Subject: Dual-port Fibre Channel card for our rack servers

Hello,

Our customers connect their rack servers to storage networks, and we want our own host bus adapter for them: a plug-in card with two 8 Gb/s Fibre Channel ports. We expect to buy 100,000 a year.

It goes into a low-profile PCI Express x8 slot and takes all its power there, at most 15 W with both optical modules in. The standard fixes the board (up to 167.65 x 68.9 mm, 1.57 mm thick), the room for parts (14.47 mm in front, 2.67 mm behind) and the bracket (79.2 mm from the flange's seat to the foot's end, 18.42 wide, 0.86 thick).

The ports take standard SFP+ modules, through the standard bezel opening of 15.25 x 10.4 mm. Technicians swap them with the server running. A module should go in with less than 40 N, stay in against a 90 N pull, and start outward when released. Each port needs a green and a yellow lamp, visible from behind the rack.

The server blows air of up to 55 °C over the card at 1.5 m/s or more, mostly along it, but aslant in some chassis. The controller chip must stay under 100 °C. The server has to pass its radio emission tests with our card in it. We ship servers with cards fitted, so expect shocks of 30 g. Please keep the card under 130 g without modules.

We aim to pay 120 dollars a card. No more than 7 of that should go on the mechanical parts and cooling.

The manufacturer we have in mind does electronic assembly, machining, moulding, die casting, forging, presswork, sheet-metal work and finishing. It has the usual suppliers for circuit boards, electronic components, springs, fasteners, extrusions and die-cut parts.

Regards,
Server Options Purchasing

**Design reasoning**

## What the slot and the servers demand

The height decides most of the layout: 14.47 mm over the board and 2.67 mm under it. The loads are these:

- **Module pull:** 90 N on one latch, carried into the board.
- **Shock:** a 100 g card at 30 g gives 0.1 × 9.81 × 30 = 29 N.
- **Heat:** the controller chip I choose gives off 5.4 W, in air of 55 °C at 1.5 m/s.
- **Power:** 5.4 W at 1.2 V is 4.5 A. A linear regulator from 12 V would waste 4.5 × 10.8 = 49 W, so the card needs step-down converters and their inductors.

## Fitting two ports, four lamps and a cooler

| Choice | Taken | Rejected, and why |
|---|---|---|
| Ports | side by side, 22.85 apart | stacked: two bores of 8.95 make 17.9, over 14.47 |
| Lamps | 3 mm lamps beside each cage, shining straight through the bracket | light guides over the cages: four mouldings, where two holders do, against the 7 dollar aim |
| Cooling | pin-fin heat sink | fan 10 high: 14.47 − 2.1 − 0.5 − 10 leaves 1.9 for a sink |
| Cage | folded 0.25 strip | die casting: a 0.8 wall does not fit the 0.625 beside the bore in the bezel opening |
| Bracket thread | collar drawn from the sheet | M3 nut: 2.4 + 0.86 = 3.26 under the board, over 2.67 |

The ports and lamps fill the bracket end. The controller sits behind them over the edge contacts, then the memory and inductors. The sink lies between the cages and the memory.

## Holding a module and letting it go

A module of 13.55 x 8.55 slides in a bore of 14 x 8.95. Its post drops into a window in a tongue cut from the cage's floor. The tongue is 5 wide and the window 3, which leaves two strips of 1 x 0.25. At 90 N they carry 90 / 0.5 = 180 MPa, against a yield of 600 for hard-rolled nickel silver. Eleven soldered legs pass the load to the board, about 8 N each on average.

To release, the tongue swings down 4.5°. At the board's front edge, 10.4 from its root, that is 0.8 mm, more than the gap below it. So the board has a bay 9 deep and 7 wide under each tongue, and the bracket's opening has a notch.

Two arms, folded in from the side walls above the connector, push the module back over its last 0.6 mm. I aim for 12 N in all, near the bottom of the SFP range of 11.5 to 22 N, to leave room under the 40 N insertion limit.

## Closing the radio gap at the bracket

The bezel opening leaves 0.375 to 0.475 mm round the cage. A collar of 0.05 mm strip bridges it with 13 outer fingers, each pressed in by 0.25. The bracket touches them 2.66 from the band, so the stress is 3 × 125,000 × 0.05 × 0.25 / (2 × 2.66²) = 331 MPa, rising to about 400 where the tip lands on the cage. Strip of 0.1 would double that and yield. Ten inner fingers ground the module. The cage's twelve vents are 2 mm across, small beside the 70 mm wavelength at 4.25 GHz.

## Cooling 5.4 W under 14.47 mm

The sink is 70 x 49 with a 2 mm base and 239 round pins, 9.3 high. Round pins accept air from any side; straight fins would lose flow in the chassis that blow aslant. The pins and the bare base give about 0.0156 m². At an assumed 20 W/m²K the rise is 5.4 / (20 × 0.0156) = 17 K. A flat plate of the same outline has 0.0034 m² and would rise 79 K, to 134 °C.

The thermal pad, 24 x 24 x 0.5 at 3 W/mK, adds 5.4 × 0.0005 / (3 × 0.000576) = 1.6 K.

The sink's volume is 13 cm³. That is 35 g in aluminium and 116 g in copper, which would put the card near 180 g.

Two sprung push pins, placed symmetrically about the chip, clamp the sink. Each spring (0.5 wire, 4.4 outside, 4 coils) has a rate of 2.27 N/mm and is squeezed from 10 to 6.6, so it gives 7.7 N. Together they give 15.4 N. A 30 g shock pulls on the sink with 0.035 × 9.81 × 30 = 10.3 N, so it stays seated.

## Materials and processes at 100,000 a year

| Piece | Material | Process | What it asks of the shape |
|---|---|---|---|
| Board | FR4, eight layers | etched, laminated, drilled, routed, bevelled | tooling holes, rounded inner corners |
| Bracket | steel DC01, nickel plated | progressive die, tumbled, plated | one thickness, bend radii, reliefs beside the ears |
| Cage (2) | nickel silver | progressive die from one blank | bends of 0.25 inner radius, a clasped seam |
| Grounding collar (2) | nickel silver | progressive die | slots wider than the strip is thick |
| Lamp holder (2) | PA6 V0 | moulded, one slide | 0.5° draft, open behind |
| Heat sink | aluminium 6063-T6, black anodised | forged in one blow, chip face skimmed, two holes drilled | pins with 2° draft |
| Thermal pad | silicone | steel-rule die | round corners |
| Springs (2) | stainless steel 304 | coiled | clear of solid length |
| Labels | PET | steel-rule die | round corners |

The 7 dollar aim settles two of these. Forging forms all 239 pins at once, where an extrusion would need cross-cutting. Nickel silver solders as stamped, so the cages need no plating.

## What is bought

Standard parts are the M3 x 4 screws and wave washers, brass push pins, 20-contact SFP+ connectors, 3 mm lamps, controller, memory, inductors, headers and jumpers. Each screw fills the bracket's 1.86 mm of thread.

## Order of assembly

1. Solder the chips, inductors, connectors and headers.
2. Press the lamps into their holders from behind, then solder them to the board.
3. Push each collar onto its cage and spot-weld it. Lower the cage over its connector and solder its legs.
4. Fit the jumpers and the labels on the board and cage.
5. Stick the pad to the sink, set the sink down, and snap in the sprung pins.
6. Stick the last label inside the bracket, and slide the bracket over the cage mouths. The collar fingers rise away from the mouth, so it rides up them.
7. Drive the two screws with their washers.

## Check against the brief

| Target | Verdict |
|---|---|
| Slot and bracket sizes | met: board 167.65 x 68.9 x 1.57; bracket 79.2 x 18.42 x 0.86; sink top 13.9 over the board, of 14.47; push pins 2.3 under it, of 2.67 |
| 15 W from the slot | met: 11 W at most |
| Standard SFP+ modules through the bezel opening | met in size: bore 14 x 8.95, opening 15.25 x 10.4 |
| 8 Gb/s on both ports, modules swapped live | to be tested |
| Under 130 g | met: about 100 g |
| Green and yellow lamp per port | met: each has its own 3 mm hole in the bracket; the lamp's tip, 1.9 behind the face, shows up to 38° off axis |
| Module in under 40 N, held at 90 N, pushed out on release | to be tested; the latch strips reach 180 of 600 MPa |
| Controller under 100 °C | to be tested; 55 + 17 + 1.6 = 74 °C at the chip's top; the rise inside the chip must be added from its data sheet |
| Radio emission | to be tested |
| 30 g shock | to be tested; the sink's clamp holds by calculation, but the bracket's ears have no margin if they take the whole 29 N, so they need the stronger steel named below |
| 120 dollars, 7 for mechanics and cooling | not costed, so quotes must be gathered for every piece; served by the forged sink, unplated cages and direct lamps |

These weak spots stay open:

- **Ejector arms:** I estimate 570 MPa at full travel against a yield of 600. A module forced 0.1 mm past its stop will mark the strip. The force also depends on a gap of hundredths at the rear wall, so samples must be measured. Before release the arms need a longer spring length or a stronger strip.
- **Latch notch:** the 6.5 mm between the two lower fingers stays open in each bracket opening. If the emission test finds a leak there, the collar needs a contact that follows the tongue.
- **Bracket flange:** a 50 N pull at the screw notch bends its root at 50 × 6.33 / 1.67 = 190 MPa, over the 140 that DC01 is sure to stand. The bracket must change to a stronger steel, such as HC260LA with at least 260, which isn't in the model yet. Until then, the card should be drawn out by the bracket's plate.
- **Power chips:** the model has the converters' inductors but not their chips, whose room and pin-outs need checking against data sheets before release.
- **Vents:** the label on the second cage covers two of its twelve vents and the edges of six. It has to move or shrink.
- **Liquid:** nothing seals against it.

design.py (build123d, millimetres) builds the pieces and their assembly, and ends with product, the parts list, where each made piece names the folder of its shop programs. Its other words: bodies: what moves as one, the first standing still; joins: how the copies of a body hold; flexible: thin and springy; springs: their two ends; order: each copy with the way it comes from, and how far; show: about six seconds of the product at work; stands: false if it is held, hung or bolted down; mounted: what a wall, door or bench holds; part_of: the larger machine; limbs: a latch, tab or flap that bends as part of its piece; yearly: how many are made in a year; spec: the ratings, loads, sizes and flows of such a product; tools: tool points with their payload.

FILE: design.py
"""Dual-port 8 Gb/s Fibre Channel host bus adapter: a low-profile PCIe x8 card with two SFP+ cages."""
from math import cos, radians, sin, tan

from build123d import *


# Board: PCIe low-profile card with an x8 edge. Zero: bracket end, finger edge, underside.
BOARD_L, BOARD_H, BOARD_T = 167.65, 68.9, 1.57
LIFT = 2.5  # the underside over the floor
SHOULDER_Y, TAB_Y, EAR_LAND = 12.75, 4.5, 15
TAB_X = (33.35, 41.35)
EDGE_X = (45, 96.3)
KEY_X, KEY_W, KEY_DEPTH = 57.15, 1.9, 8.4
BEVEL, BEVEL_DEPTH = 20, 1.2
SCREWS, WASHER_D, WASHER_T = [(7.5, 9.4), (7.5, 64.3)], 7, 0.5
TOOLING_HOLES = [(14.4, 66), (164.8, 65.7), (164.8, 17)]
HOLE_D, LEAD_HOLE_D = 3.2, 0.9
LATCH_BAY = (9, 7)  # room for the cage's latch tongue

# Cage: SFP (INF-8074). Zero: middle of the mouth, on the board.
PORT_Y = (46.45, 23.6)
MOUTH_X = -4.6
CAGE_L, CAGE_W, CAGE_H, CAGE_T, CAGE_R = 48.8, 14, 8.95, 0.25, 0.25
FLOOR_Z, FLOOR_L = 0.5, 34.6  # the floor's upper face; it stops short of the connector
ROOF_Z = FLOOR_Z + CAGE_H + CAGE_T
WALL_Y = (CAGE_W + CAGE_T) / 2
ROOF_L, WALL_L = CAGE_L - CAGE_T - CAGE_R, 48  # up to the folds at the rear
FLAP_X, FLAP_Z, FLAP_Y = (7.6, 33.6), 5, WALL_Y + CAGE_T + 0.02
LIP_L, SEAM_Y, SEAM_GAP = 7.1, -6.1, 0.04  # ahead of the flap, a lip of the near wall meets the floor
CLASP_X, CLASP_Z, CLASP = (11, 21, 31, 40), 2.8, (1.6, 0.4)
CLASP_FOOT = [size + 2 * CAGE_T for size in CLASP]  # the flap's windows fit it
SKIRT_X, SKIRT_NOTCH_X, SKIRT_NOTCH_R = FLOOR_L + 0.5, (39, 44), 0.6  # behind the floor, the walls reach further down
FEET, FOOT_D = [(x, y) for x in (6.3, 25.5) for y in (-4.6, 4.6)], 1  # dimples on which the floor stands
VENT_D, VENT_PITCH = 2, 9
VENTS = [(x + VENT_PITCH * i, y) for x, y in ((16.5, -4), (12, 0), (16.5, 4)) for i in range(4)]
NEAR_LEGS = (16.5, 26.5, 36.5, 46.5)
FAR_LEGS, REAR_LEGS = (41.5,), (-4.8, 0, 4.8)
FLOOR_LEGS, FLOOR_LEG_Y, LEG_WINDOW = (11.5, 21.5, 31.5), 5.4, (-3, 0.6)  # bent down out of the floor
LEG_W, LEG_L, LEG_SHOULDER, LEG_GAP, LEG_HOLE_D = 0.8, 2.4, 1.6, 0.4, 1.05
LEG_SLOT = (-6.5, 1.3)  # y in the floor to z in the flap: the near legs pass as the floor swings shut
LEG_HOLES = ([(x, -WALL_Y) for x in NEAR_LEGS] + [(x, WALL_Y) for x in FAR_LEGS]
             + [(CAGE_L - CAGE_T / 2, y) for y in REAR_LEGS] + [(x, FLOOR_LEG_Y) for x in FLOOR_LEGS])
TONGUE_L, TONGUE_W, TONGUE_SLIT, FLARE_L, FLARE = 15, 5, 0.5, 1.4, 25
SET_X, TONGUE_SET = 14.5, 1.2  # the tongue is bent up here, so that it follows the module's post
LATCH_X, LATCH_WINDOW = 2.3, (3.2, 3)  # takes the module's post of 2.65 x 2.6, 2.5 behind the mouth
LATCH_SWING = 4.5
# Two ejector arms: the rear of a module, 47.5 behind the mouth, presses them back by 0.6, with 12 N in all
EJECTOR_L, EJECTOR_LEAN, NOSE_L, NOSE_LEAN, EJECTOR_SWING = 5.2, 6, 1.5, 35, 5.5
EJECTOR_Z, EJECTOR_TAPER, EJECTOR_BLEND = (5.8, 8.8), (6.4, 2.2), 3  # between these y the lower edge rises over the connector
BEADS, BEAD, BEAD_H = [(y, 6.2) for y in (-4.9, 4.9)], (0.4, 1.6), 0.2  # in the rear wall: each arm bears on one
NOOK_X, NOOK_R = 47.2, 0.5  # round relief of the rear top corners, above the arms' folds
CAGE_MID_Z = FLOOR_Z + CAGE_H / 2

# Grounding collar, with its fingers as they stand free. Zero: middle of the mouth.
COLLAR_T, BAND_L, COLLAR_RETURN = 0.05, 0.9, 3.1
FINGER_W, FINGER_PITCH, FINGER_R = 2.5, 2.75, 0.5
TOP_FINGERS, SIDE_FINGERS = [[(i - count // 2) * FINGER_PITCH for i in range(count)] for count in (5, 3)]
FINGER_X, FINGER_FALL = (1.2, 3.9, 6.8), 4  # root, crest and tip; the tip lands on the cage as the bracket goes on
UNDER_Y, UNDER_END = 4.5, 4.4  # a finger on each side of the latch, which ends short of the board
GRIP_X, GRIP_LIFT, HOOK_R = (0.5, 3.6, 6.8), 0.1, 0.1  # inner fingers, hooked round the mouth
GRIP_W, TOP_GRIPS, SIDE_GRIPS = 2.3, (-4.75, -2.25, 2.25, 4.75), (-2.5, 0, 2.5)
MODULE_W, MODULE_H = 13.55, 8.55  # SFP module
FINGER_PRESS = 0.25  # by the bracket outside, and by a module inside

# SFP 20-contact connector, in the cage's coordinates
SOCKET_X, SOCKET, SLOT = 38.4, (9.2, 11.2, 5.4), (6, 9.4, 1.3)
CARD_Z = 2.75  # SFP module (INF-8074): the middle of its card over its underside
SLOT_Z = FLOOR_Z + CARD_Z  # the slot's middle; the module rests on the cage's floor
PEGS, PEG_D = [(42.4, -4.8), (42.4, 4.8)], 1.55

# Bracket: PCIe low profile, 79.2 x 18.42 x 0.86. Zero: as the board.
BRACKET_L, BRACKET_W, BRACKET_T, BRACKET_R = 79.2, 18.42, 0.86, 0.7
FACE_X, EDGE_Z, FLANGE_Y = -1.9, -1.9, 68.1  # outer face, lower edge, the flange's seat
FOOT_W, TAPER_Y, KICK_Y, KICK, CORNER_R = 10.2, 1.8, -7.1, 5, 1.5
FLANGE_X, FLANGE_Z, PRONG_X = -13.3, (3, 21), -2.8
NOTCH, NOTCH_W = (-7.8, 17.4), 4.4  # for the chassis screw, 6-32 or M3
FLANGE_HOLE = (-10.2, 6.7)
EAR_W, EAR_END, RELIEF = 7.6, 11.3, 1
THREAD_D, NECK_H = 3, 1  # drawn collars, as high as the sheet gives, tapped M3
WINDOW, WINDOW_Z = (15.25, 10.4), BOARD_T + CAGE_MID_Z  # SFP bezel opening (INF-8074)
LATCH_NOTCH = (5.8, 0.5)  # under the window, for the tongue's swing
LAMP_HOLE_D = 3  # the lamps shine through these

# Status lamps. Zero: middle of the holder's front, on the board.
HOLDER_X, HOLDER_BESIDE = 2.3, 10.3
HOLDER, HOLDER_WALL, HOLDER_R, DRAFT, ROOF_NOTCH = (15, 4.9, 10), 0.6, 1.6, 0.5, (1.3, 1)
LED_SEAT, SEAT_D, RIB_D, RIB_R = 3, 2.95, 2.7, 0.25  # the ribs are 0.2 tight on the lamp
LEAD_SLOT = 0.5  # in the floor: it keeps all four leads in line
LED_D, LED_L, LEAD, LEAD_PITCH, LEAD_L = 2.9, 5.3, 0.4, 2.54, 2.8  # T-1 lamp
LED_RIM = (3.2, 1)  # it stops the lamp in its seat
GREEN_Z, YELLOW_Z = 7.5, 2.5
GREEN_LEADS, YELLOW_LEADS = (14, 11.46), (8.92, 6.38)

# Heat sink and its clamp. Zero: middle of the base's underside.
SINK_AT, SINK, SINK_DRAFT, SINK_CORNER = (81.6, 39.3), (70, 49, 2), 3, 1
FIN_COUNT, FIN_PITCH, FIN_H, FIN_D, FIN_DRAFT = (19, 13), 3.7, 9.3, 2.2, 2
CLAMPS = [(-8 * FIN_PITCH, 5.5 * FIN_PITCH), (8 * FIN_PITCH, -5.5 * FIN_PITCH)]
PIN_HOLES = [(SINK_AT[0] + x, SINK_AT[1] + y) for x, y in CLAMPS]
CHIP, PAD, PAD_T = (27, 27, 2.1), (24, 24, 1), 0.5
SINK_Z = BOARD_T + CHIP[2] + PAD_T
PIN_D, PIN_HEAD = 2.8, (5, 1)
BARB_D, BARB_L, BARB_W, PIN_SLIT = 3.8, 2.3, 1.6, (1.6, 12.3)
SPRING_D, SPRING_WIRE, SPRING_L, SPRING_FREE = 4.4, 0.5, 6.6, 10  # 7.7 N as fitted
SEAT_Z = SINK_Z + SINK[2]

# Large parts on the board
MEMORY_AT, MEMORY = (124.5, 36.9), (15, 13, 1.4)
CHOKE_AT, CHOKE = (146.8, 40.5), (10.2, 10.4, 4)
DRUM_AT, DRUM_BASE, DRUM_D, DRUM_H, CORE_D, FLANGE_T = (160.8, 40.3), (9.4, 13, 1.5), 8.4, 5.2, 4, 0.9
HEADERS, HEADER_PITCH, HEADER_H, POST, POST_H = [(29.9, 64.4), (20.9, 64.4)], 2, 1.5, 0.5, 4
POSTS = [(i * HEADER_PITCH, j * HEADER_PITCH / 2) for i in (-1, 0, 1) for j in (-1, 1)]

# Labels: length, width, corner radius
LABEL_T = 0.1
SERIAL_LABEL, MARK_LABEL, STRIP_LABEL = (38.1, 12.7, 0.8), (9.5, 9.5, 1.2), (22.5, 7, 2)

UP = (Align.CENTER, Align.CENTER, Align.MIN)
AHEAD = (Align.MIN, Align.CENTER, Align.MIN)


def bent_strip(points, radius, thickness):
    """The section of a bent sheet, from the corners of its middle line and its inner radius."""
    with BuildSketch(mode=Mode.PRIVATE) as section:
        with BuildLine():
            FilletPolyline(*points, radius=radius + thickness / 2)
        trace(line_width=thickness)
    return section.sketch


def board_outline():
    with BuildSketch(mode=Mode.PRIVATE) as outline:
        Polygon((0, TAB_Y), (EAR_LAND, TAB_Y), (EAR_LAND, SHOULDER_Y), (TAB_X[0], SHOULDER_Y), (TAB_X[0], TAB_Y),
                (TAB_X[1], TAB_Y), (TAB_X[1], SHOULDER_Y), (EDGE_X[0], SHOULDER_Y), (EDGE_X[0], 0), (EDGE_X[1], 0),
                (EDGE_X[1], SHOULDER_Y), (BOARD_L, SHOULDER_Y), (BOARD_L, BOARD_H), (0, BOARD_H), align=None)
        with Locations([(0, y) for y in PORT_Y]):
            Rectangle(*LATCH_BAY, align=(Align.MIN, Align.CENTER), mode=Mode.SUBTRACT)
        with Locations((KEY_X, 0)):
            SlotOverall(2 * KEY_DEPTH, KEY_W, rotation=90, mode=Mode.SUBTRACT)
        corners = outline.vertices()
        fillet([v for v in corners if v.Y == SHOULDER_Y and TAB_X[1] <= v.X <= EDGE_X[0]], 1.7)
        fillet([v for v in corners if abs(v.X - KEY_X) > KEY_W and not (v.Y == SHOULDER_Y and TAB_X[1] <= v.X <= EDGE_X[0])
                or abs(v.Y) < 0.1], 0.8)
    return outline.sketch


def make_board():
    with BuildPart() as board:
        extrude(board_outline(), BOARD_T)
        with BuildSketch():
            with Locations(SCREWS + TOOLING_HOLES + PIN_HOLES):
                Circle(HOLE_D / 2)
            with Locations([(MOUTH_X, y) for y in PORT_Y]):
                with Locations(LEG_HOLES):
                    Circle(LEG_HOLE_D / 2)
                with Locations(PEGS):
                    Circle(PEG_D / 2)
            with Locations([(HOLDER_X + x, y + HOLDER_BESIDE) for y in PORT_Y for x in GREEN_LEADS + YELLOW_LEADS]):
                Circle(LEAD_HOLE_D / 2)
            with Locations(HEADERS), Locations(POSTS):
                Circle(LEAD_HOLE_D / 2)
        extrude(amount=BOARD_T, mode=Mode.SUBTRACT)
        drop = BEVEL_DEPTH * tan(radians(BEVEL))
        with BuildSketch(Plane.YZ):
            Polygon((0, 0), (BEVEL_DEPTH, 0), (0, drop), align=None)
            Polygon((0, BOARD_T), (0, BOARD_T - drop), (BEVEL_DEPTH, BOARD_T), align=None)
        extrude(amount=BOARD_L, mode=Mode.SUBTRACT)
    return board.part


def bracket_plate():
    """The plate between the foot's kick and the flange's bend, seen along x."""
    top, step = EDGE_Z + BRACKET_W, (BRACKET_W - FOOT_W) / 2
    with BuildSketch(mode=Mode.PRIVATE) as plate:
        Polygon((KICK_Y + 1, EDGE_Z + step), (TAPER_Y - step, EDGE_Z + step), (TAPER_Y, EDGE_Z), (FLANGE_Y - BRACKET_R, EDGE_Z),
                (FLANGE_Y - BRACKET_R, top), (TAPER_Y, top), (TAPER_Y - step, top - step), (KICK_Y + 1, top - step), align=None)
        fillet(plate.vertices().filter_by_position(Axis.X, KICK_Y + 2, TAPER_Y), CORNER_R)
        for _, y in SCREWS:  # the ears' roots and their reliefs
            with Locations((y, EDGE_Z)):
                Rectangle(EAR_W + 2 * RELIEF, 2 * (BRACKET_R - EDGE_Z), mode=Mode.SUBTRACT)
            with Locations((y, BRACKET_R)), GridLocations(EAR_W + RELIEF, 0, 2, 1):
                Circle(RELIEF / 2, mode=Mode.SUBTRACT)
        with Locations([(y, WINDOW_Z) for y in PORT_Y]):
            RectangleRounded(*WINDOW, 0.5, mode=Mode.SUBTRACT)
            with Locations((0, -LATCH_NOTCH[1])):
                RectangleRounded(LATCH_NOTCH[0], WINDOW[1], 0.45, mode=Mode.SUBTRACT)
        with Locations([(y + HOLDER_BESIDE, BOARD_T + z) for y in PORT_Y for z in (GREEN_Z, YELLOW_Z)]):
            Circle(LAMP_HOLE_D / 2, mode=Mode.SUBTRACT)
        with Locations((FLANGE_Y - BRACKET_R, FLANGE_Z[0] - RELIEF / 2)):  # relief of the flange's bend
            Circle(RELIEF / 2, mode=Mode.SUBTRACT)
    return plate.sketch


def bracket_flange():
    """The flange beyond its bend, seen along y."""
    top, root = EDGE_Z + BRACKET_W, FACE_X - BRACKET_R
    with BuildSketch(mode=Mode.PRIVATE) as flange:
        Polygon((FLANGE_X, FLANGE_Z[0]), (root, FLANGE_Z[0]), (root, top), (PRONG_X, top + root - PRONG_X), (PRONG_X, FLANGE_Z[1]),
                (FLANGE_X, FLANGE_Z[1]), align=None)
        with Locations((NOTCH[0], FLANGE_Z[1])):
            SlotCenterToCenter(2 * (FLANGE_Z[1] - NOTCH[1]), NOTCH_W, rotation=90, mode=Mode.SUBTRACT)
        fillet(flange.vertices().group_by(Axis.Y)[-1], 1.2)
        fillet(flange.vertices().group_by(Axis.Y)[0].sort_by(Axis.X)[0], CORNER_R)
        with Locations(FLANGE_HOLE):
            Circle(HOLE_D / 2, mode=Mode.SUBTRACT)
    return flange.sketch


def make_bracket():
    t, r = BRACKET_T, BRACKET_R
    mid, kick_l = FACE_X + t / 2, KICK_Y - (FLANGE_Y - BRACKET_L)
    with BuildPart() as bracket:
        with BuildSketch(Plane.YZ.offset(FACE_X)):
            add(bracket_plate())
        extrude(amount=t)
        with BuildSketch(Plane.XY.offset(EDGE_Z + (BRACKET_W - FOOT_W) / 2)):  # foot
            add(bent_strip([(mid, KICK_Y + 1), (mid, KICK_Y), (mid - kick_l * tan(radians(KICK)), KICK_Y - kick_l)], r, t))
        extrude(amount=FOOT_W)
        fillet([e for e in bracket.edges().sort_by(Axis.Y)[:4] if e.length < 2 * t], CORNER_R)
        with BuildSketch(Plane.XZ.offset(-FLANGE_Y)):
            add(bracket_flange())
        extrude(amount=-t)
        with BuildSketch(Plane.XY.offset(FLANGE_Z[0])), Locations((FACE_X - r, FLANGE_Y - r)):  # the flange's bend
            Circle(r + t)
            Circle(r, mode=Mode.SUBTRACT)
            Rectangle(r + t, r + t, align=Align.MIN, mode=Mode.INTERSECT)
        extrude(amount=EDGE_Z + BRACKET_W - FLANGE_Z[0])
        for x, y in SCREWS:  # ears
            with BuildSketch(Plane.XZ.offset(-y)):
                add(bent_strip([(mid, r + 1), (mid, -t / 2), (EAR_END, -t / 2)], r, t))
            extrude(amount=EAR_W / 2, both=True)
            with Locations((x, y, -t - NECK_H)):
                Cylinder((THREAD_D + t) / 2, NECK_H, align=UP)
                Cylinder(THREAD_D / 2, NECK_H + t, align=UP, mode=Mode.SUBTRACT)
        fillet(bracket.edges().filter_by(Axis.Z).group_by(Axis.X)[-1], CORNER_R)
    return bracket.part


def cage_leg(top):
    """A leg with its shoulder, in the plane of its wall; the board's face is at 0."""
    s, w = LEG_SHOULDER / 2, LEG_W / 2
    with BuildSketch(mode=Mode.PRIVATE) as leg:
        Polygon((-s, top), (-s, 0), (-w, 0), (-w, 0.4 - LEG_L), (-w / 2, -LEG_L), (w / 2, -LEG_L), (w, 0.4 - LEG_L), (w, 0),
                (s, 0), (s, top), align=None)
    return leg.sketch


def ejector_line():
    """The middle line of the far ejector arm, seen from above: wall, fold, knee and tip."""
    line = [(WALL_L - 1, WALL_Y), (WALL_L + (CAGE_R + CAGE_T / 2) * tan(radians(45 + EJECTOR_LEAN / 2)), WALL_Y)]
    for length, lean in ((EJECTOR_L, EJECTOR_LEAN), (NOSE_L, NOSE_LEAN)):
        line.append((line[-1][0] - length * sin(radians(lean)), line[-1][1] - length * cos(radians(lean))))
    return line

def make_cage():
    t, r = CAGE_T, CAGE_R
    roof, floor, foot, under = ROOF_Z - t / 2, FLOOR_Z - t / 2, FLOOR_Z + r, FLOOR_Z - t
    with BuildPart() as cage:
        # Ejector arms and skirts; the arms also close the rear corners
        with BuildSketch(Plane.XY.offset(under)):
            add(bent_strip(ejector_line(), r, t))
        extrude(amount=EJECTOR_Z[1] - under)
        with BuildSketch(Plane.YZ) as relief:
            Polygon((0, under), (EJECTOR_TAPER[0], under), (EJECTOR_TAPER[1], EJECTOR_Z[0]), (0, EJECTOR_Z[0]), align=None)
            fillet(relief.vertices().sort_by(Axis.X)[-2], EJECTOR_BLEND)
        extrude(amount=CAGE_L, mode=Mode.SUBTRACT)
        with Locations((SKIRT_X, WALL_Y, under)):
            Box(WALL_L - SKIRT_X, t, foot, align=AHEAD)
        mirror(about=Plane.XZ)
        # Walls and roof, floor, the flap that closes the seam, and the lip ahead of it
        for line, (start, end) in (([(-WALL_Y, foot), (-WALL_Y, roof), (WALL_Y, roof), (WALL_Y, foot)], (0, WALL_L)),
                                   ([(WALL_Y, 1), (WALL_Y, floor), (SEAM_Y, floor)], (0, FLOOR_L)),
                                   ([(SEAM_Y, floor), (-FLAP_Y, floor), (-FLAP_Y, FLAP_Z)], FLAP_X),
                                   ([(-WALL_Y, 1), (-WALL_Y, floor), (SEAM_Y - SEAM_GAP, floor)], (0, LIP_L))):
            with BuildSketch(Plane.YZ.offset(start)):
                add(bent_strip(line, r, t))
            extrude(amount=end - start)
        with BuildSketch(Plane.XZ), Locations([(x, under) for x in SKIRT_NOTCH_X]):
            Circle(SKIRT_NOTCH_R)
        extrude(amount=CAGE_W, both=True, mode=Mode.SUBTRACT)
        with BuildSketch(Plane.XZ):  # rear wall
            add(bent_strip([(WALL_L - 1, roof), (CAGE_L - t / 2, roof), (CAGE_L - t / 2, under)], r, t))
        extrude(amount=CAGE_W / 2 - 2 * r, both=True)
        for face, mode in ((CAGE_L - t, Mode.ADD), (CAGE_L, Mode.SUBTRACT)):  # its beads
            with BuildSketch(Plane.YZ.offset(face)), Locations(BEADS):
                Rectangle(*[size + 2 * BEAD_H for size in BEAD])
            extrude(amount=-BEAD_H, taper=45, mode=mode)
        with BuildSketch(*[Plane.XZ.offset(y) for y in (-CAGE_W / 2, CAGE_W / 2)]), Locations((NOOK_X, EJECTOR_Z[1])):  # corner reliefs
            RectangleRounded(4 * NOOK_R, 4 * NOOK_R, NOOK_R, align=Align.MIN)
        extrude(amount=t, both=True, mode=Mode.SUBTRACT)
        for z, mode in ((0, Mode.ADD), (t, Mode.SUBTRACT)):  # feet
            with Locations([(x, y, z) for x, y in FEET]):
                Cone(FOOT_D / 2, FOOT_D / 2 + under, under, align=UP, mode=mode)
        # Legs, and their windows in the floor
        for x in FLOOR_LEGS:
            with Locations((x + LEG_WINDOW[0], FLOOR_LEG_Y, 0)):
                Box(LEG_WINDOW[1] - LEG_WINDOW[0], LEG_W + 2 * LEG_GAP, foot, align=AHEAD, mode=Mode.SUBTRACT)
            with BuildSketch(Plane.XZ.offset(-FLOOR_LEG_Y)):
                add(bent_strip([(x + 1, floor), (x, floor), (x, -LEG_L)], r, t))
            extrude(amount=LEG_W / 2, both=True)
        for y, z in ((LEG_SLOT[0], foot), (-WALL_Y - t / 2, LEG_SLOT[1])):
            with Locations([(x, y, 0) for x in NEAR_LEGS if x < FLAP_X[1]]):
                Box(LEG_SHOULDER + 2 * LEG_GAP, 2, z, align=(Align.CENTER, Align.MAX, Align.MIN), mode=Mode.SUBTRACT)
        for plane, places in ((Plane.XZ.offset(WALL_Y), NEAR_LEGS), (Plane.XZ.offset(-WALL_Y), FAR_LEGS),
                              (Plane.YZ.offset(CAGE_L - t / 2), REAR_LEGS)):
            with BuildSketch(plane), Locations([(p, 0) for p in places]):
                add(cage_leg(1))
            extrude(amount=t / 2, both=True)
        # Clasps: bumps of the near wall in windows of the flap
        with BuildSketch(Plane.XZ.offset(WALL_Y + t / 2)), Locations([(x, CLASP_Z) for x in CLASP_X]):
            Rectangle(*CLASP_FOOT)
        extrude(amount=2 * t, mode=Mode.SUBTRACT)
        for face, mode in ((WALL_Y + t / 2, Mode.ADD), (WALL_Y - t / 2, Mode.SUBTRACT)):
            with BuildSketch(Plane.XZ.offset(face)), Locations([(x, CLASP_Z) for x in CLASP_X]):
                Rectangle(*CLASP_FOOT)
            extrude(amount=t, taper=45, mode=mode)
        # Latch tongue with its flared tip
        Box(TONGUE_L, TONGUE_W + 2 * TONGUE_SLIT, foot, align=AHEAD, mode=Mode.SUBTRACT)
        knee, flare = floor + (SET_X - FLARE_L) * tan(radians(TONGUE_SET)), radians(FLARE - TONGUE_SET)
        with BuildSketch(Plane.XZ):
            add(bent_strip([(TONGUE_L + 1, floor), (SET_X, floor), (FLARE_L, knee),
                            (FLARE_L * (1 - cos(flare)), knee - FLARE_L * sin(flare))], r, t))
        extrude(amount=TONGUE_W / 2, both=True)
        with Locations((LATCH_X, 0, 0)):
            Box(*LATCH_WINDOW, 2 * FLOOR_Z, align=AHEAD, mode=Mode.SUBTRACT)
        with BuildSketch(Plane.XY.offset(ROOF_Z)), Locations(VENTS):
            Circle(VENT_D / 2)
        extrude(amount=-t, mode=Mode.SUBTRACT)
    return cage.part


def outer_finger(gap, end=FINGER_X[2]):
    """The middle line of a finger that bridges this gap to the bracket's window; 0 is the middle of the band."""
    root, crest, _ = FINGER_X
    height = (gap - COLLAR_T + FINGER_PRESS) * (crest - root) / (FACE_X + BRACKET_T - MOUTH_X - root)
    return [(0, 0), (root, 0), (crest, height), (end, height - (end - crest) * tan(radians(FINGER_FALL)))]


def inner_finger(gap):
    """Likewise, round the mouth's edge and across this gap to a module."""
    front, inside = -HOOK_R - COLLAR_T / 2, -CAGE_T - COLLAR_T
    heights = (0, gap - COLLAR_T + FINGER_PRESS, GRIP_LIFT)
    return [(BAND_L, 0), (front, 0), (front, inside), *[(x, inside - h) for x, h in zip(GRIP_X, heights)]]


def finger_rows():
    """Each row of fingers: its turn about the cage, its places along that side, its width, middle line and radius."""
    over, beside = (WINDOW[1] - CAGE_H) / 2 - CAGE_T, (WINDOW[0] - CAGE_W) / 2 - CAGE_T
    return [(0, TOP_FINGERS, FINGER_W, outer_finger(over), FINGER_R),
            *[(turn, SIDE_FINGERS, FINGER_W, outer_finger(beside), FINGER_R) for turn in (90, -90)],
            *[(turn, [UNDER_Y * turn / 180], FINGER_W, outer_finger(over, UNDER_END), FINGER_R) for turn in (180, -180)],
            (0, TOP_GRIPS, GRIP_W, inner_finger(CAGE_H - MODULE_H), HOOK_R),
            *[(turn, SIDE_GRIPS, GRIP_W, inner_finger((CAGE_W - MODULE_W) / 2), HOOK_R) for turn in (90, -90)]]


def make_collar():
    t = COLLAR_T
    y, z = CAGE_W / 2 + CAGE_T + t / 2, CAGE_H / 2 + CAGE_T + t / 2
    with BuildPart() as collar:
        with BuildSketch(Plane.YZ):
            add(bent_strip([(-COLLAR_RETURN, -z), (-y, -z), (-y, z), (y, z), (y, -z), (COLLAR_RETURN, -z)], CAGE_R + CAGE_T, t))
        extrude(amount=BAND_L)
        for turn, places, width, line, radius in finger_rows():
            with BuildSketch(*[Plane(Rot(turn, 0, 0) * Pos(0, p, y if turn % 180 else z) * Plane.XZ.location) for p in places]):
                add(bent_strip(line, radius, t))
            extrude(amount=width / 2, both=True)
    return collar.part


def make_socket():
    """The housing with its card slot and pegs, without the 20 contacts and their solder tails"""
    with BuildPart() as socket:
        with Locations((SOCKET_X, 0)):
            Box(*SOCKET, align=AHEAD)
        with Locations((SOCKET_X, 0, SLOT_Z - SLOT[2] / 2)):
            Box(*SLOT, align=AHEAD, mode=Mode.SUBTRACT)
        chamfer(socket.faces().sort_by(Axis.X)[0].inner_wires()[0].edges(), 0.3)
        with BuildSketch(), Locations(PEGS):
            Circle(PEG_D / 2 - 0.05)
        extrude(amount=-1)
    return socket.part


def holder_block():
    with BuildPart(mode=Mode.PRIVATE) as block:
        with BuildSketch():
            Rectangle(*HOLDER[:2], align=AHEAD[:2])
        extrude(amount=HOLDER[2], taper=DRAFT)
        fillet(block.edges().filter_by(Axis.X).group_by(Axis.Z)[-1], HOLDER_R)
    return block.part


def holder_seats():
    """The lamps' seats, each with four crush ribs"""
    with BuildSketch(mode=Mode.PRIVATE) as seats:
        with Locations((0, GREEN_Z), (0, YELLOW_Z)):
            Circle(SEAT_D / 2)
            with PolarLocations(RIB_D / 2 + RIB_R, 4, 45):
                Circle(RIB_R, mode=Mode.SUBTRACT)
    return Plane.YZ * seats.sketch


def holder_room():
    """The room behind the seats, which widens toward the open rear"""
    length, width, height = HOLDER
    with BuildPart(mode=Mode.PRIVATE) as room:
        with BuildSketch(Plane.YZ.offset(length)), Locations((0, height / 2)):
            RectangleRounded(width - 2 * (HOLDER_WALL + height * tan(radians(DRAFT))), height - 2 * HOLDER_WALL, HOLDER_R - HOLDER_WALL)
        extrude(amount=LED_SEAT - length, taper=DRAFT)
    return room.part


def make_holder():
    """A sleeve with a slotted floor; the two lamps are pressed into its front wall from behind, up to their rims."""
    length, _, height = HOLDER
    with BuildPart() as holder:
        add(holder_block())
        add(holder_room(), mode=Mode.SUBTRACT)
        extrude(holder_seats(), 2 * LED_SEAT, mode=Mode.SUBTRACT)
        with BuildSketch():
            with Locations((YELLOW_LEADS[1] - LEAD, 0)):
                Rectangle(length, LEAD_SLOT, align=AHEAD[:2])
            with Locations((length, 0)):  # lead-in
                RegularPolygon(2 * LEAD_SLOT, 4)
        extrude(amount=YELLOW_Z, mode=Mode.SUBTRACT)
        with Locations((length - ROOF_NOTCH[0], 0, GREEN_Z)):
            Box(*ROOF_NOTCH, height, align=AHEAD, mode=Mode.SUBTRACT)
    return holder.part


def make_led(height, leads):
    """A 3 mm lamp with its leads formed down to the board."""
    with BuildPart() as led:
        with BuildSketch(Plane.YZ.offset(LED_SEAT)), Locations((0, height)):
            Circle(LED_D / 2)
        extrude(amount=-LED_L)
        fillet(led.edges().sort_by(Axis.X)[0], LED_D / 2 - 0.05)
        with BuildSketch(Plane.YZ.offset(LED_SEAT)), Locations((0, height)):
            Circle(LED_RIM[0] / 2)
        extrude(amount=LED_RIM[1])
        with BuildSketch(Plane.XZ):
            for x, z in zip(leads, (height + LEAD_PITCH / 2, height - LEAD_PITCH / 2)):
                add(bent_strip([(LED_SEAT + LED_RIM[1], z), (x, z), (x, -LEAD_L)], 0.3, LEAD))
        extrude(amount=LEAD / 2, both=True)
    return led.part


def make_sink():
    fins = [p for p in GridLocations(FIN_PITCH, FIN_PITCH, *FIN_COUNT).local_locations
            if all(abs(p.position.X - x) > 1.2 * FIN_PITCH or abs(p.position.Y - y) > FIN_PITCH or abs(p.position.X) < abs(x) - 1
                   for x, y in CLAMPS)]
    with BuildPart() as fin:
        Cone(FIN_D / 2, FIN_D / 2 - FIN_H * tan(radians(FIN_DRAFT)), FIN_H, align=UP)
        fillet(fin.edges().sort_by(Axis.Z)[-1], 0.3)
    with BuildPart() as sink:
        with BuildSketch():
            RectangleRounded(SINK[0], SINK[1], SINK_CORNER)
        extrude(amount=SINK[2], taper=SINK_DRAFT)
        with Locations(CLAMPS):
            Hole(HOLE_D / 2)
        with Locations((0, 0, SINK[2])), Locations(fins):
            add(fin.part)
    return sink.part


def make_push_pin():
    """Zero: the barb's shoulder, which bears under the board."""
    neck, (head_d, head_h) = SEAT_Z + SPRING_L, PIN_HEAD
    with BuildPart() as pin:
        with BuildSketch(Plane.XZ):
            Polygon((0, -BARB_L), (1.1, -BARB_L), (BARB_D / 2, -0.3), (BARB_D / 2, 0), (PIN_D / 2, 0), (PIN_D / 2, neck),
                    (head_d / 2, neck), (head_d / 2, neck + head_h), (0, neck + head_h), align=None)
        revolve(axis=Axis.Z)
        chamfer(pin.edges().sort_by(Axis.Z)[-1], 0.2)
        with Locations((0, 0, -BARB_L)):  # the slit and the barbs' flats let them close to the hole
            Box(PIN_SLIT[0], BARB_D, BARB_L + PIN_SLIT[1], align=UP, mode=Mode.SUBTRACT)
            with GridLocations(0, BARB_W + BARB_D, 1, 2):
                Box(BARB_D, BARB_D, BARB_L, align=UP, mode=Mode.SUBTRACT)
    return pin.part


def make_spring():
    with BuildPart() as spring:
        Cylinder(SPRING_D / 2, SPRING_L, align=UP)
        Hole(SPRING_D / 2 - SPRING_WIRE)
    return spring.part


def make_patch(length, width, radius, thickness=LABEL_T):
    """A die-cut label or pad."""
    with BuildPart() as patch:
        with BuildSketch():
            RectangleRounded(length, width, radius)
        extrude(amount=thickness)
    return patch.part


def make_pad():
    return make_patch(*PAD, PAD_T)


def make_chip(size):
    with BuildPart() as chip:
        Box(*size, align=UP)
    return chip.part


def make_choke():
    with BuildPart() as choke:
        Box(*CHOKE, align=UP)
        fillet(choke.edges().filter_by(Axis.Z), 1.2)
        fillet(choke.edges().group_by(Axis.Z)[-1], 0.3)
        Box(3, CHOKE[1] + 1, 1.2, align=UP)  # terminals
    return choke.part


def make_drum():
    width, length, base_h = DRUM_BASE
    with BuildPart() as drum:
        with BuildSketch() as base:
            Rectangle(width, length)
            chamfer(base.vertices(), 3)
        extrude(amount=base_h)
        Cylinder(CORE_D / 2, DRUM_H, align=UP)
        with Locations((0, 0, DRUM_H - FLANGE_T)):
            Cylinder(DRUM_D / 2, FLANGE_T, align=UP)
    return drum.part


def make_winding():
    with BuildPart() as winding:
        with BuildSketch(Plane.XZ), Locations((CORE_D / 2, DRUM_BASE[2])):
            RectangleRounded((DRUM_D - CORE_D) / 2, DRUM_H - FLANGE_T - DRUM_BASE[2], 0.4, align=Align.MIN)
        revolve(axis=Axis.Z)
    return winding.part


def make_header():
    """Nylon block and brass posts as one solid"""
    with BuildPart() as header:
        Box(3 * HEADER_PITCH, 2 * HEADER_PITCH, HEADER_H, align=UP)
        with Locations((0, 0, -LEAD_L)), Locations(POSTS):
            Box(POST, POST, LEAD_L + HEADER_H + POST_H, align=UP)
    return header.part


def make_jumper():
    with BuildPart() as jumper:
        Box(HEADER_PITCH, 2 * HEADER_PITCH, 3.5, align=UP)
        with GridLocations(0, HEADER_PITCH, 1, 2):
            Box(POST - 0.04, POST, 3.5, align=UP, mode=Mode.SUBTRACT)
    return jumper.part


def make_screw():
    """ISO 7045 M3 x 4."""
    with BuildPart() as screw:
        Cylinder(2.8, 2.4, align=UP)
        fillet(screw.edges().sort_by(Axis.Z)[-1], 1.3)
        with Locations((0, 0, -4)):
            Cylinder(THREAD_D / 2, 4, align=UP)
        with BuildSketch(Plane.XY.offset(2.4)):
            Rectangle(3, 0.7)
            Rectangle(0.7, 3)
        extrude(amount=-1.5, mode=Mode.SUBTRACT)
    return screw.part


def make_washer():
    """DIN 137 M3 wave washer, pressed flat: it locks the screw."""
    with BuildPart() as washer:
        Cylinder(WASHER_D / 2, WASHER_T, align=UP)
        Hole(HOLE_D / 2)
    return washer.part


def at(x, y, z=BOARD_T):
    """A place in the board's coordinates; on its upper face unless z is given."""
    return Location((x, y, LIFT + z))


if __name__ == "__main__":
    cage, collar, socket, holder = make_cage(), make_collar(), make_socket(), make_holder()
    green, yellow = make_led(GREEN_Z, GREEN_LEADS), make_led(YELLOW_Z, YELLOW_LEADS)
    pin, spring, screw, washer = make_push_pin(), make_spring(), make_screw(), make_washer()
    header, jumper = make_header(), make_jumper()
    mark_label, strip_label = make_patch(*MARK_LABEL), make_patch(*STRIP_LABEL)
    lamps = [at(HOLDER_X, y + HOLDER_BESIDE) for y in PORT_Y]
    assembly = Compound(children=[
        at(0, 0, 0) * make_board(),  # Board-1
        at(0, 0, 0) * make_bracket(),  # Bracket-1
        *[at(x, y) * washer for x, y in SCREWS],  # Spring washer
        *[at(x, y, BOARD_T + WASHER_T) * screw for x, y in SCREWS],  # Screw
        *[at(MOUTH_X, y) * cage for y in PORT_Y],  # Cage
        *[at(MOUTH_X, y, BOARD_T + CAGE_MID_Z) * collar for y in PORT_Y],  # Grounding collar
        *[at(MOUTH_X, y) * socket for y in PORT_Y],  # SFP connector
        *[place * holder for place in lamps],  # Lamp holder
        *[place * green for place in lamps],  # Green LED
        *[place * yellow for place in lamps],  # Yellow LED
        at(*SINK_AT) * make_chip(CHIP),  # Controller-1
        at(*SINK_AT, SINK_Z - PAD_T) * make_pad(),  # Thermal pad-1
        at(*SINK_AT, SINK_Z) * make_sink(),  # Heat sink-1
        *[at(x, y, SEAT_Z) * spring for x, y in PIN_HOLES],  # Spring
        *[at(x, y, 0) * pin for x, y in PIN_HOLES],  # Push pin
        at(*MEMORY_AT) * make_chip(MEMORY),  # Memory-1
        at(*CHOKE_AT) * make_choke(),  # Core inductor-1
        at(*DRUM_AT) * make_drum(),  # Drum inductor-1
        at(*DRUM_AT) * make_winding(),  # Drum winding-1
        *[at(x, y) * header for x, y in HEADERS],  # Header
        *[at(x - HEADER_PITCH, y, BOARD_T + HEADER_H) * jumper for x, y in HEADERS],  # Jumper
        at(144.1, 61.9) * make_patch(*SERIAL_LABEL),  # Serial label-1
        *[at(x, y) * mark_label for x, y in ((120.5, 51.2), (135.2, 20.5))],  # Mark label
        at(20.2, PORT_Y[1], BOARD_T + ROOF_Z) * strip_label,  # Strip label-1
        at(FACE_X + BRACKET_T, 4.3, 6.2) * Rot(90, 90, 0) * strip_label,  # Strip label-2
    ])

PORTS = (1, 2)
ABOVE, BELOW, FRONT, BEHIND = [{"from": way, "travel": 20} for way in ([0, 0, 1], [0, 0, -1], [-1, 0, 0], [1, 0, 0])]
DRUM_COIL = "drum inductor 4.7 uH 5 A, 13 x 9.4 x 5.2"
product = {
    "name": "Dual-port 8 Gb/s Fibre Channel host bus adapter",
    "yearly": 100000,
    "pieces": {
        "Board": {"folder": "board", "material": "FR4", "finish": "#1f5a35 plastic"},  # the finish is solder mask
        "Bracket": {"folder": "bracket", "material": "steel DC01", "finish": "nickel"},
        "Cage": {"folder": "cage", "material": "nickel silver", "finish": "nickel silver"},
        "Grounding collar": {"folder": "collar", "material": "nickel silver", "finish": "nickel silver", "flexible": True},
        "Lamp holder": {"folder": "holder", "material": "PA6 V0", "finish": "black plastic"},
        "Heat sink": {"folder": "sink", "material": "aluminium 6063-T6", "finish": "black anodised"},
        "Thermal pad": {"folder": "pad", "material": "silicone", "finish": "grey rubber"},  # ceramic-filled, 3 W/mK
        "Spring": {"folder": "spring", "material": "stainless steel 304", "finish": "stainless steel"},
        "Serial label": {"folder": "serial_label", "material": "PET", "finish": "white plastic"},
        "Mark label": {"folder": "mark_label", "material": "PET", "finish": "white plastic"},
        "Strip label": {"folder": "strip_label", "material": "PET", "finish": "white plastic"},
        "Screw": {"bought": "ISO7045 M3x4"},
        "Spring washer": {"bought": "DIN137 M3", "finish": "zinc steel"},
        "Push pin": {"bought": "heat sink push pin 2.8 x 16, for a hole of 3.2", "material": "brass", "finish": "brass", "grams": 0.4, "flexible": True},
        "SFP connector": {"bought": "SFP+ connector, 20 contacts at 0.8", "finish": "black plastic", "grams": 0.8},
        "Green LED": {"bought": "LED 3 mm green 2.1 V 5 mA, formed leads", "finish": "#8fd08a plastic", "grams": 0.2},
        "Yellow LED": {"bought": "LED 3 mm yellow 2 V 5 mA, formed leads", "finish": "#d6c022 plastic", "grams": 0.2},
        "Controller": {"bought": "Fibre Channel controller chip, BGA 676, 27 x 27, 5.4 W", "finish": "black plastic", "grams": 4},
        "Memory": {"bought": "SRAM chip, BGA 165, 15 x 13, 0.9 W", "finish": "#2e2d31 plastic", "grams": 0.5},
        "Core inductor": {"bought": "moulded inductor 0.7 uH 15 A, 10 x 10 x 4", "finish": "#323034 plastic", "grams": 2.2},
        # One bought coil, drawn as its ferrite and its winding
        "Drum inductor": {"bought": DRUM_COIL, "finish": "black plastic", "grams": 0.7},
        "Drum winding": {"bought": DRUM_COIL, "material": "copper", "finish": "copper", "grams": 0.5},
        "Header": {"bought": "pin header 2 x 3 at 2.0", "finish": "black plastic", "grams": 0.2},
        "Jumper": {"bought": "jumper 2.0", "finish": "black plastic", "grams": 0.1},
    },
    "bodies": {"card": ["Board-1"]},

    "joins": [
        *[[f"{part}-1", "Board-1", "solder"] for part in ("Controller", "Memory", "Core inductor", "Drum inductor")],
        *[[f"{part}-{n}", "Board-1", "solder"] for part in ("Cage", "SFP connector", "Green LED", "Yellow LED", "Header") for n in PORTS],
        *[[f"Grounding collar-{n}", f"Cage-{n}", "weld"] for n in PORTS],  # laser spots along the band
        *[[f"{colour} LED-{n}", f"Lamp holder-{n}", "press"] for colour in ("Green", "Yellow") for n in PORTS],
        *[[f"Jumper-{n}", f"Header-{n}", "press"] for n in PORTS],  # spring contacts grip two posts, and pull off by hand
        *[[f"Push pin-{n}", "Board-1", "snap"] for n in (1, 2)],
        ["Thermal pad-1", "Heat sink-1", "glue"],  # it clings by its own tack, and the springs clamp it
        *[[label, "Board-1", "glue"] for label in ("Serial label-1", "Mark label-1", "Mark label-2")],
        ["Strip label-1", "Cage-2", "glue"], ["Strip label-2", "Bracket-1", "glue"],
    ],
    "limbs": [{"name": f"latch {n}", "of": f"Cage-{n}", "box": [[-0.5, -TONGUE_W / 2 - 0.2, -1], [TONGUE_L, TONGUE_W / 2 + 0.2, 1]],
               "at": [MOUTH_X + TONGUE_L, y, LIFT + BOARD_T + FLOOR_Z - CAGE_T / 2], "axis": [0, -1, 0], "range": [0, LATCH_SWING]}
              for n, y in zip(PORTS, PORT_Y)] + [
        {"name": f"{name} ejector {n}", "of": f"Cage-{n}", "box": [[WALL_L - 2, low, 0.1], [CAGE_L - CAGE_T - 0.02, low + EJECTOR_TAPER[0], 9]],
         "at": [MOUTH_X + ROOF_L, y + side * EJECTOR_TAPER[0], LIFT + BOARD_T + CAGE_MID_Z], "axis": [0, 0, side], "range": [0, EJECTOR_SWING]}
        for n, y in zip(PORTS, PORT_Y) for name, side, low in (("near", -1, -EJECTOR_TAPER[0]), ("far", 1, 0))],
    "springs": [{"copy": f"Spring-{n}", "from": ["card", [x, y, LIFT + SEAT_Z]],
                 "to": ["card", [x, y, LIFT + SEAT_Z + SPRING_L]]} for n, (x, y) in enumerate(PIN_HOLES, 1)],
    "order": [
        {"put": ["Board-1"]},
        {"put": ["Controller-1", "Memory-1", "Core inductor-1", "SFP connector-1", "SFP connector-2", "Header-1", "Header-2"], **ABOVE},
        {"put": ["Drum inductor-1", "Drum winding-1"], **ABOVE},
        *[step for n in PORTS for step in (
            {"group": f"indicator {n}", "steps": [{"put": [f"Lamp holder-{n}"]}, {"put": [f"Yellow LED-{n}"], **BEHIND},
                                                  {"put": [f"Green LED-{n}"], **BEHIND}]},
            {"put": [f"@indicator {n}"], **ABOVE},
            {"group": f"port {n}", "steps": [{"put": [f"Cage-{n}"]}, {"put": [f"Grounding collar-{n}"], **FRONT}]},
            {"put": [f"@port {n}"], **ABOVE})],
        {"put": ["Serial label-1", "Mark label-1", "Mark label-2", "Strip label-1", "Jumper-1", "Jumper-2"], **ABOVE},
        {"group": "sink", "steps": [{"put": ["Heat sink-1"]}, {"put": ["Thermal pad-1"], **BELOW}]},
        {"put": ["@sink"], **ABOVE},
        {"put": ["Spring-1", "Spring-2"], **ABOVE},
        {"put": ["Push pin-1", "Push pin-2"], **ABOVE},
        {"group": "bracket", "steps": [{"put": ["Bracket-1"]}, {"put": ["Strip label-2"], **BEHIND}]},
        {"put": ["@bracket"], **FRONT},
        {"put": ["Spring washer-1", "Spring washer-2"], **ABOVE},
        {"put": ["Screw-1", "Screw-2"], **ABOVE},
    ],
    "show": [*[{"move": {f"latch {n}": latch, f"near ejector {n}": push, f"far ejector {n}": push}, "seconds": 0.5}
               for n in PORTS for latch, push in ((LATCH_SWING, 0), (0, EJECTOR_SWING), (LATCH_SWING, 0), (0, 0))],
             {"light": True, "seconds": 3}],
    "stands": False, "mounted": ["Bracket-1"], "part_of": "server",
    "spec": {"mates": [["Board-1", "PCIe card"], ["Bracket-1", "PCIe bracket"], ["Cage-1", "SFP cage"]],
             "swap": {"pull": [0, 1, 0], "grip": "Bracket-1", "tools": True},  # server off, modules out, the server's screw undone
             # The card is open: the server's air passes over it, and leaves mostly by the chassis vents
             "air": {"in": [1, 0, 0], "watts": 11, "rise": 15, "m_s": 1.5},
             "volts": 12, "watts": 11, "grams": 100},  # 11 W at most; 9.3 W with two modules of 1 W
}
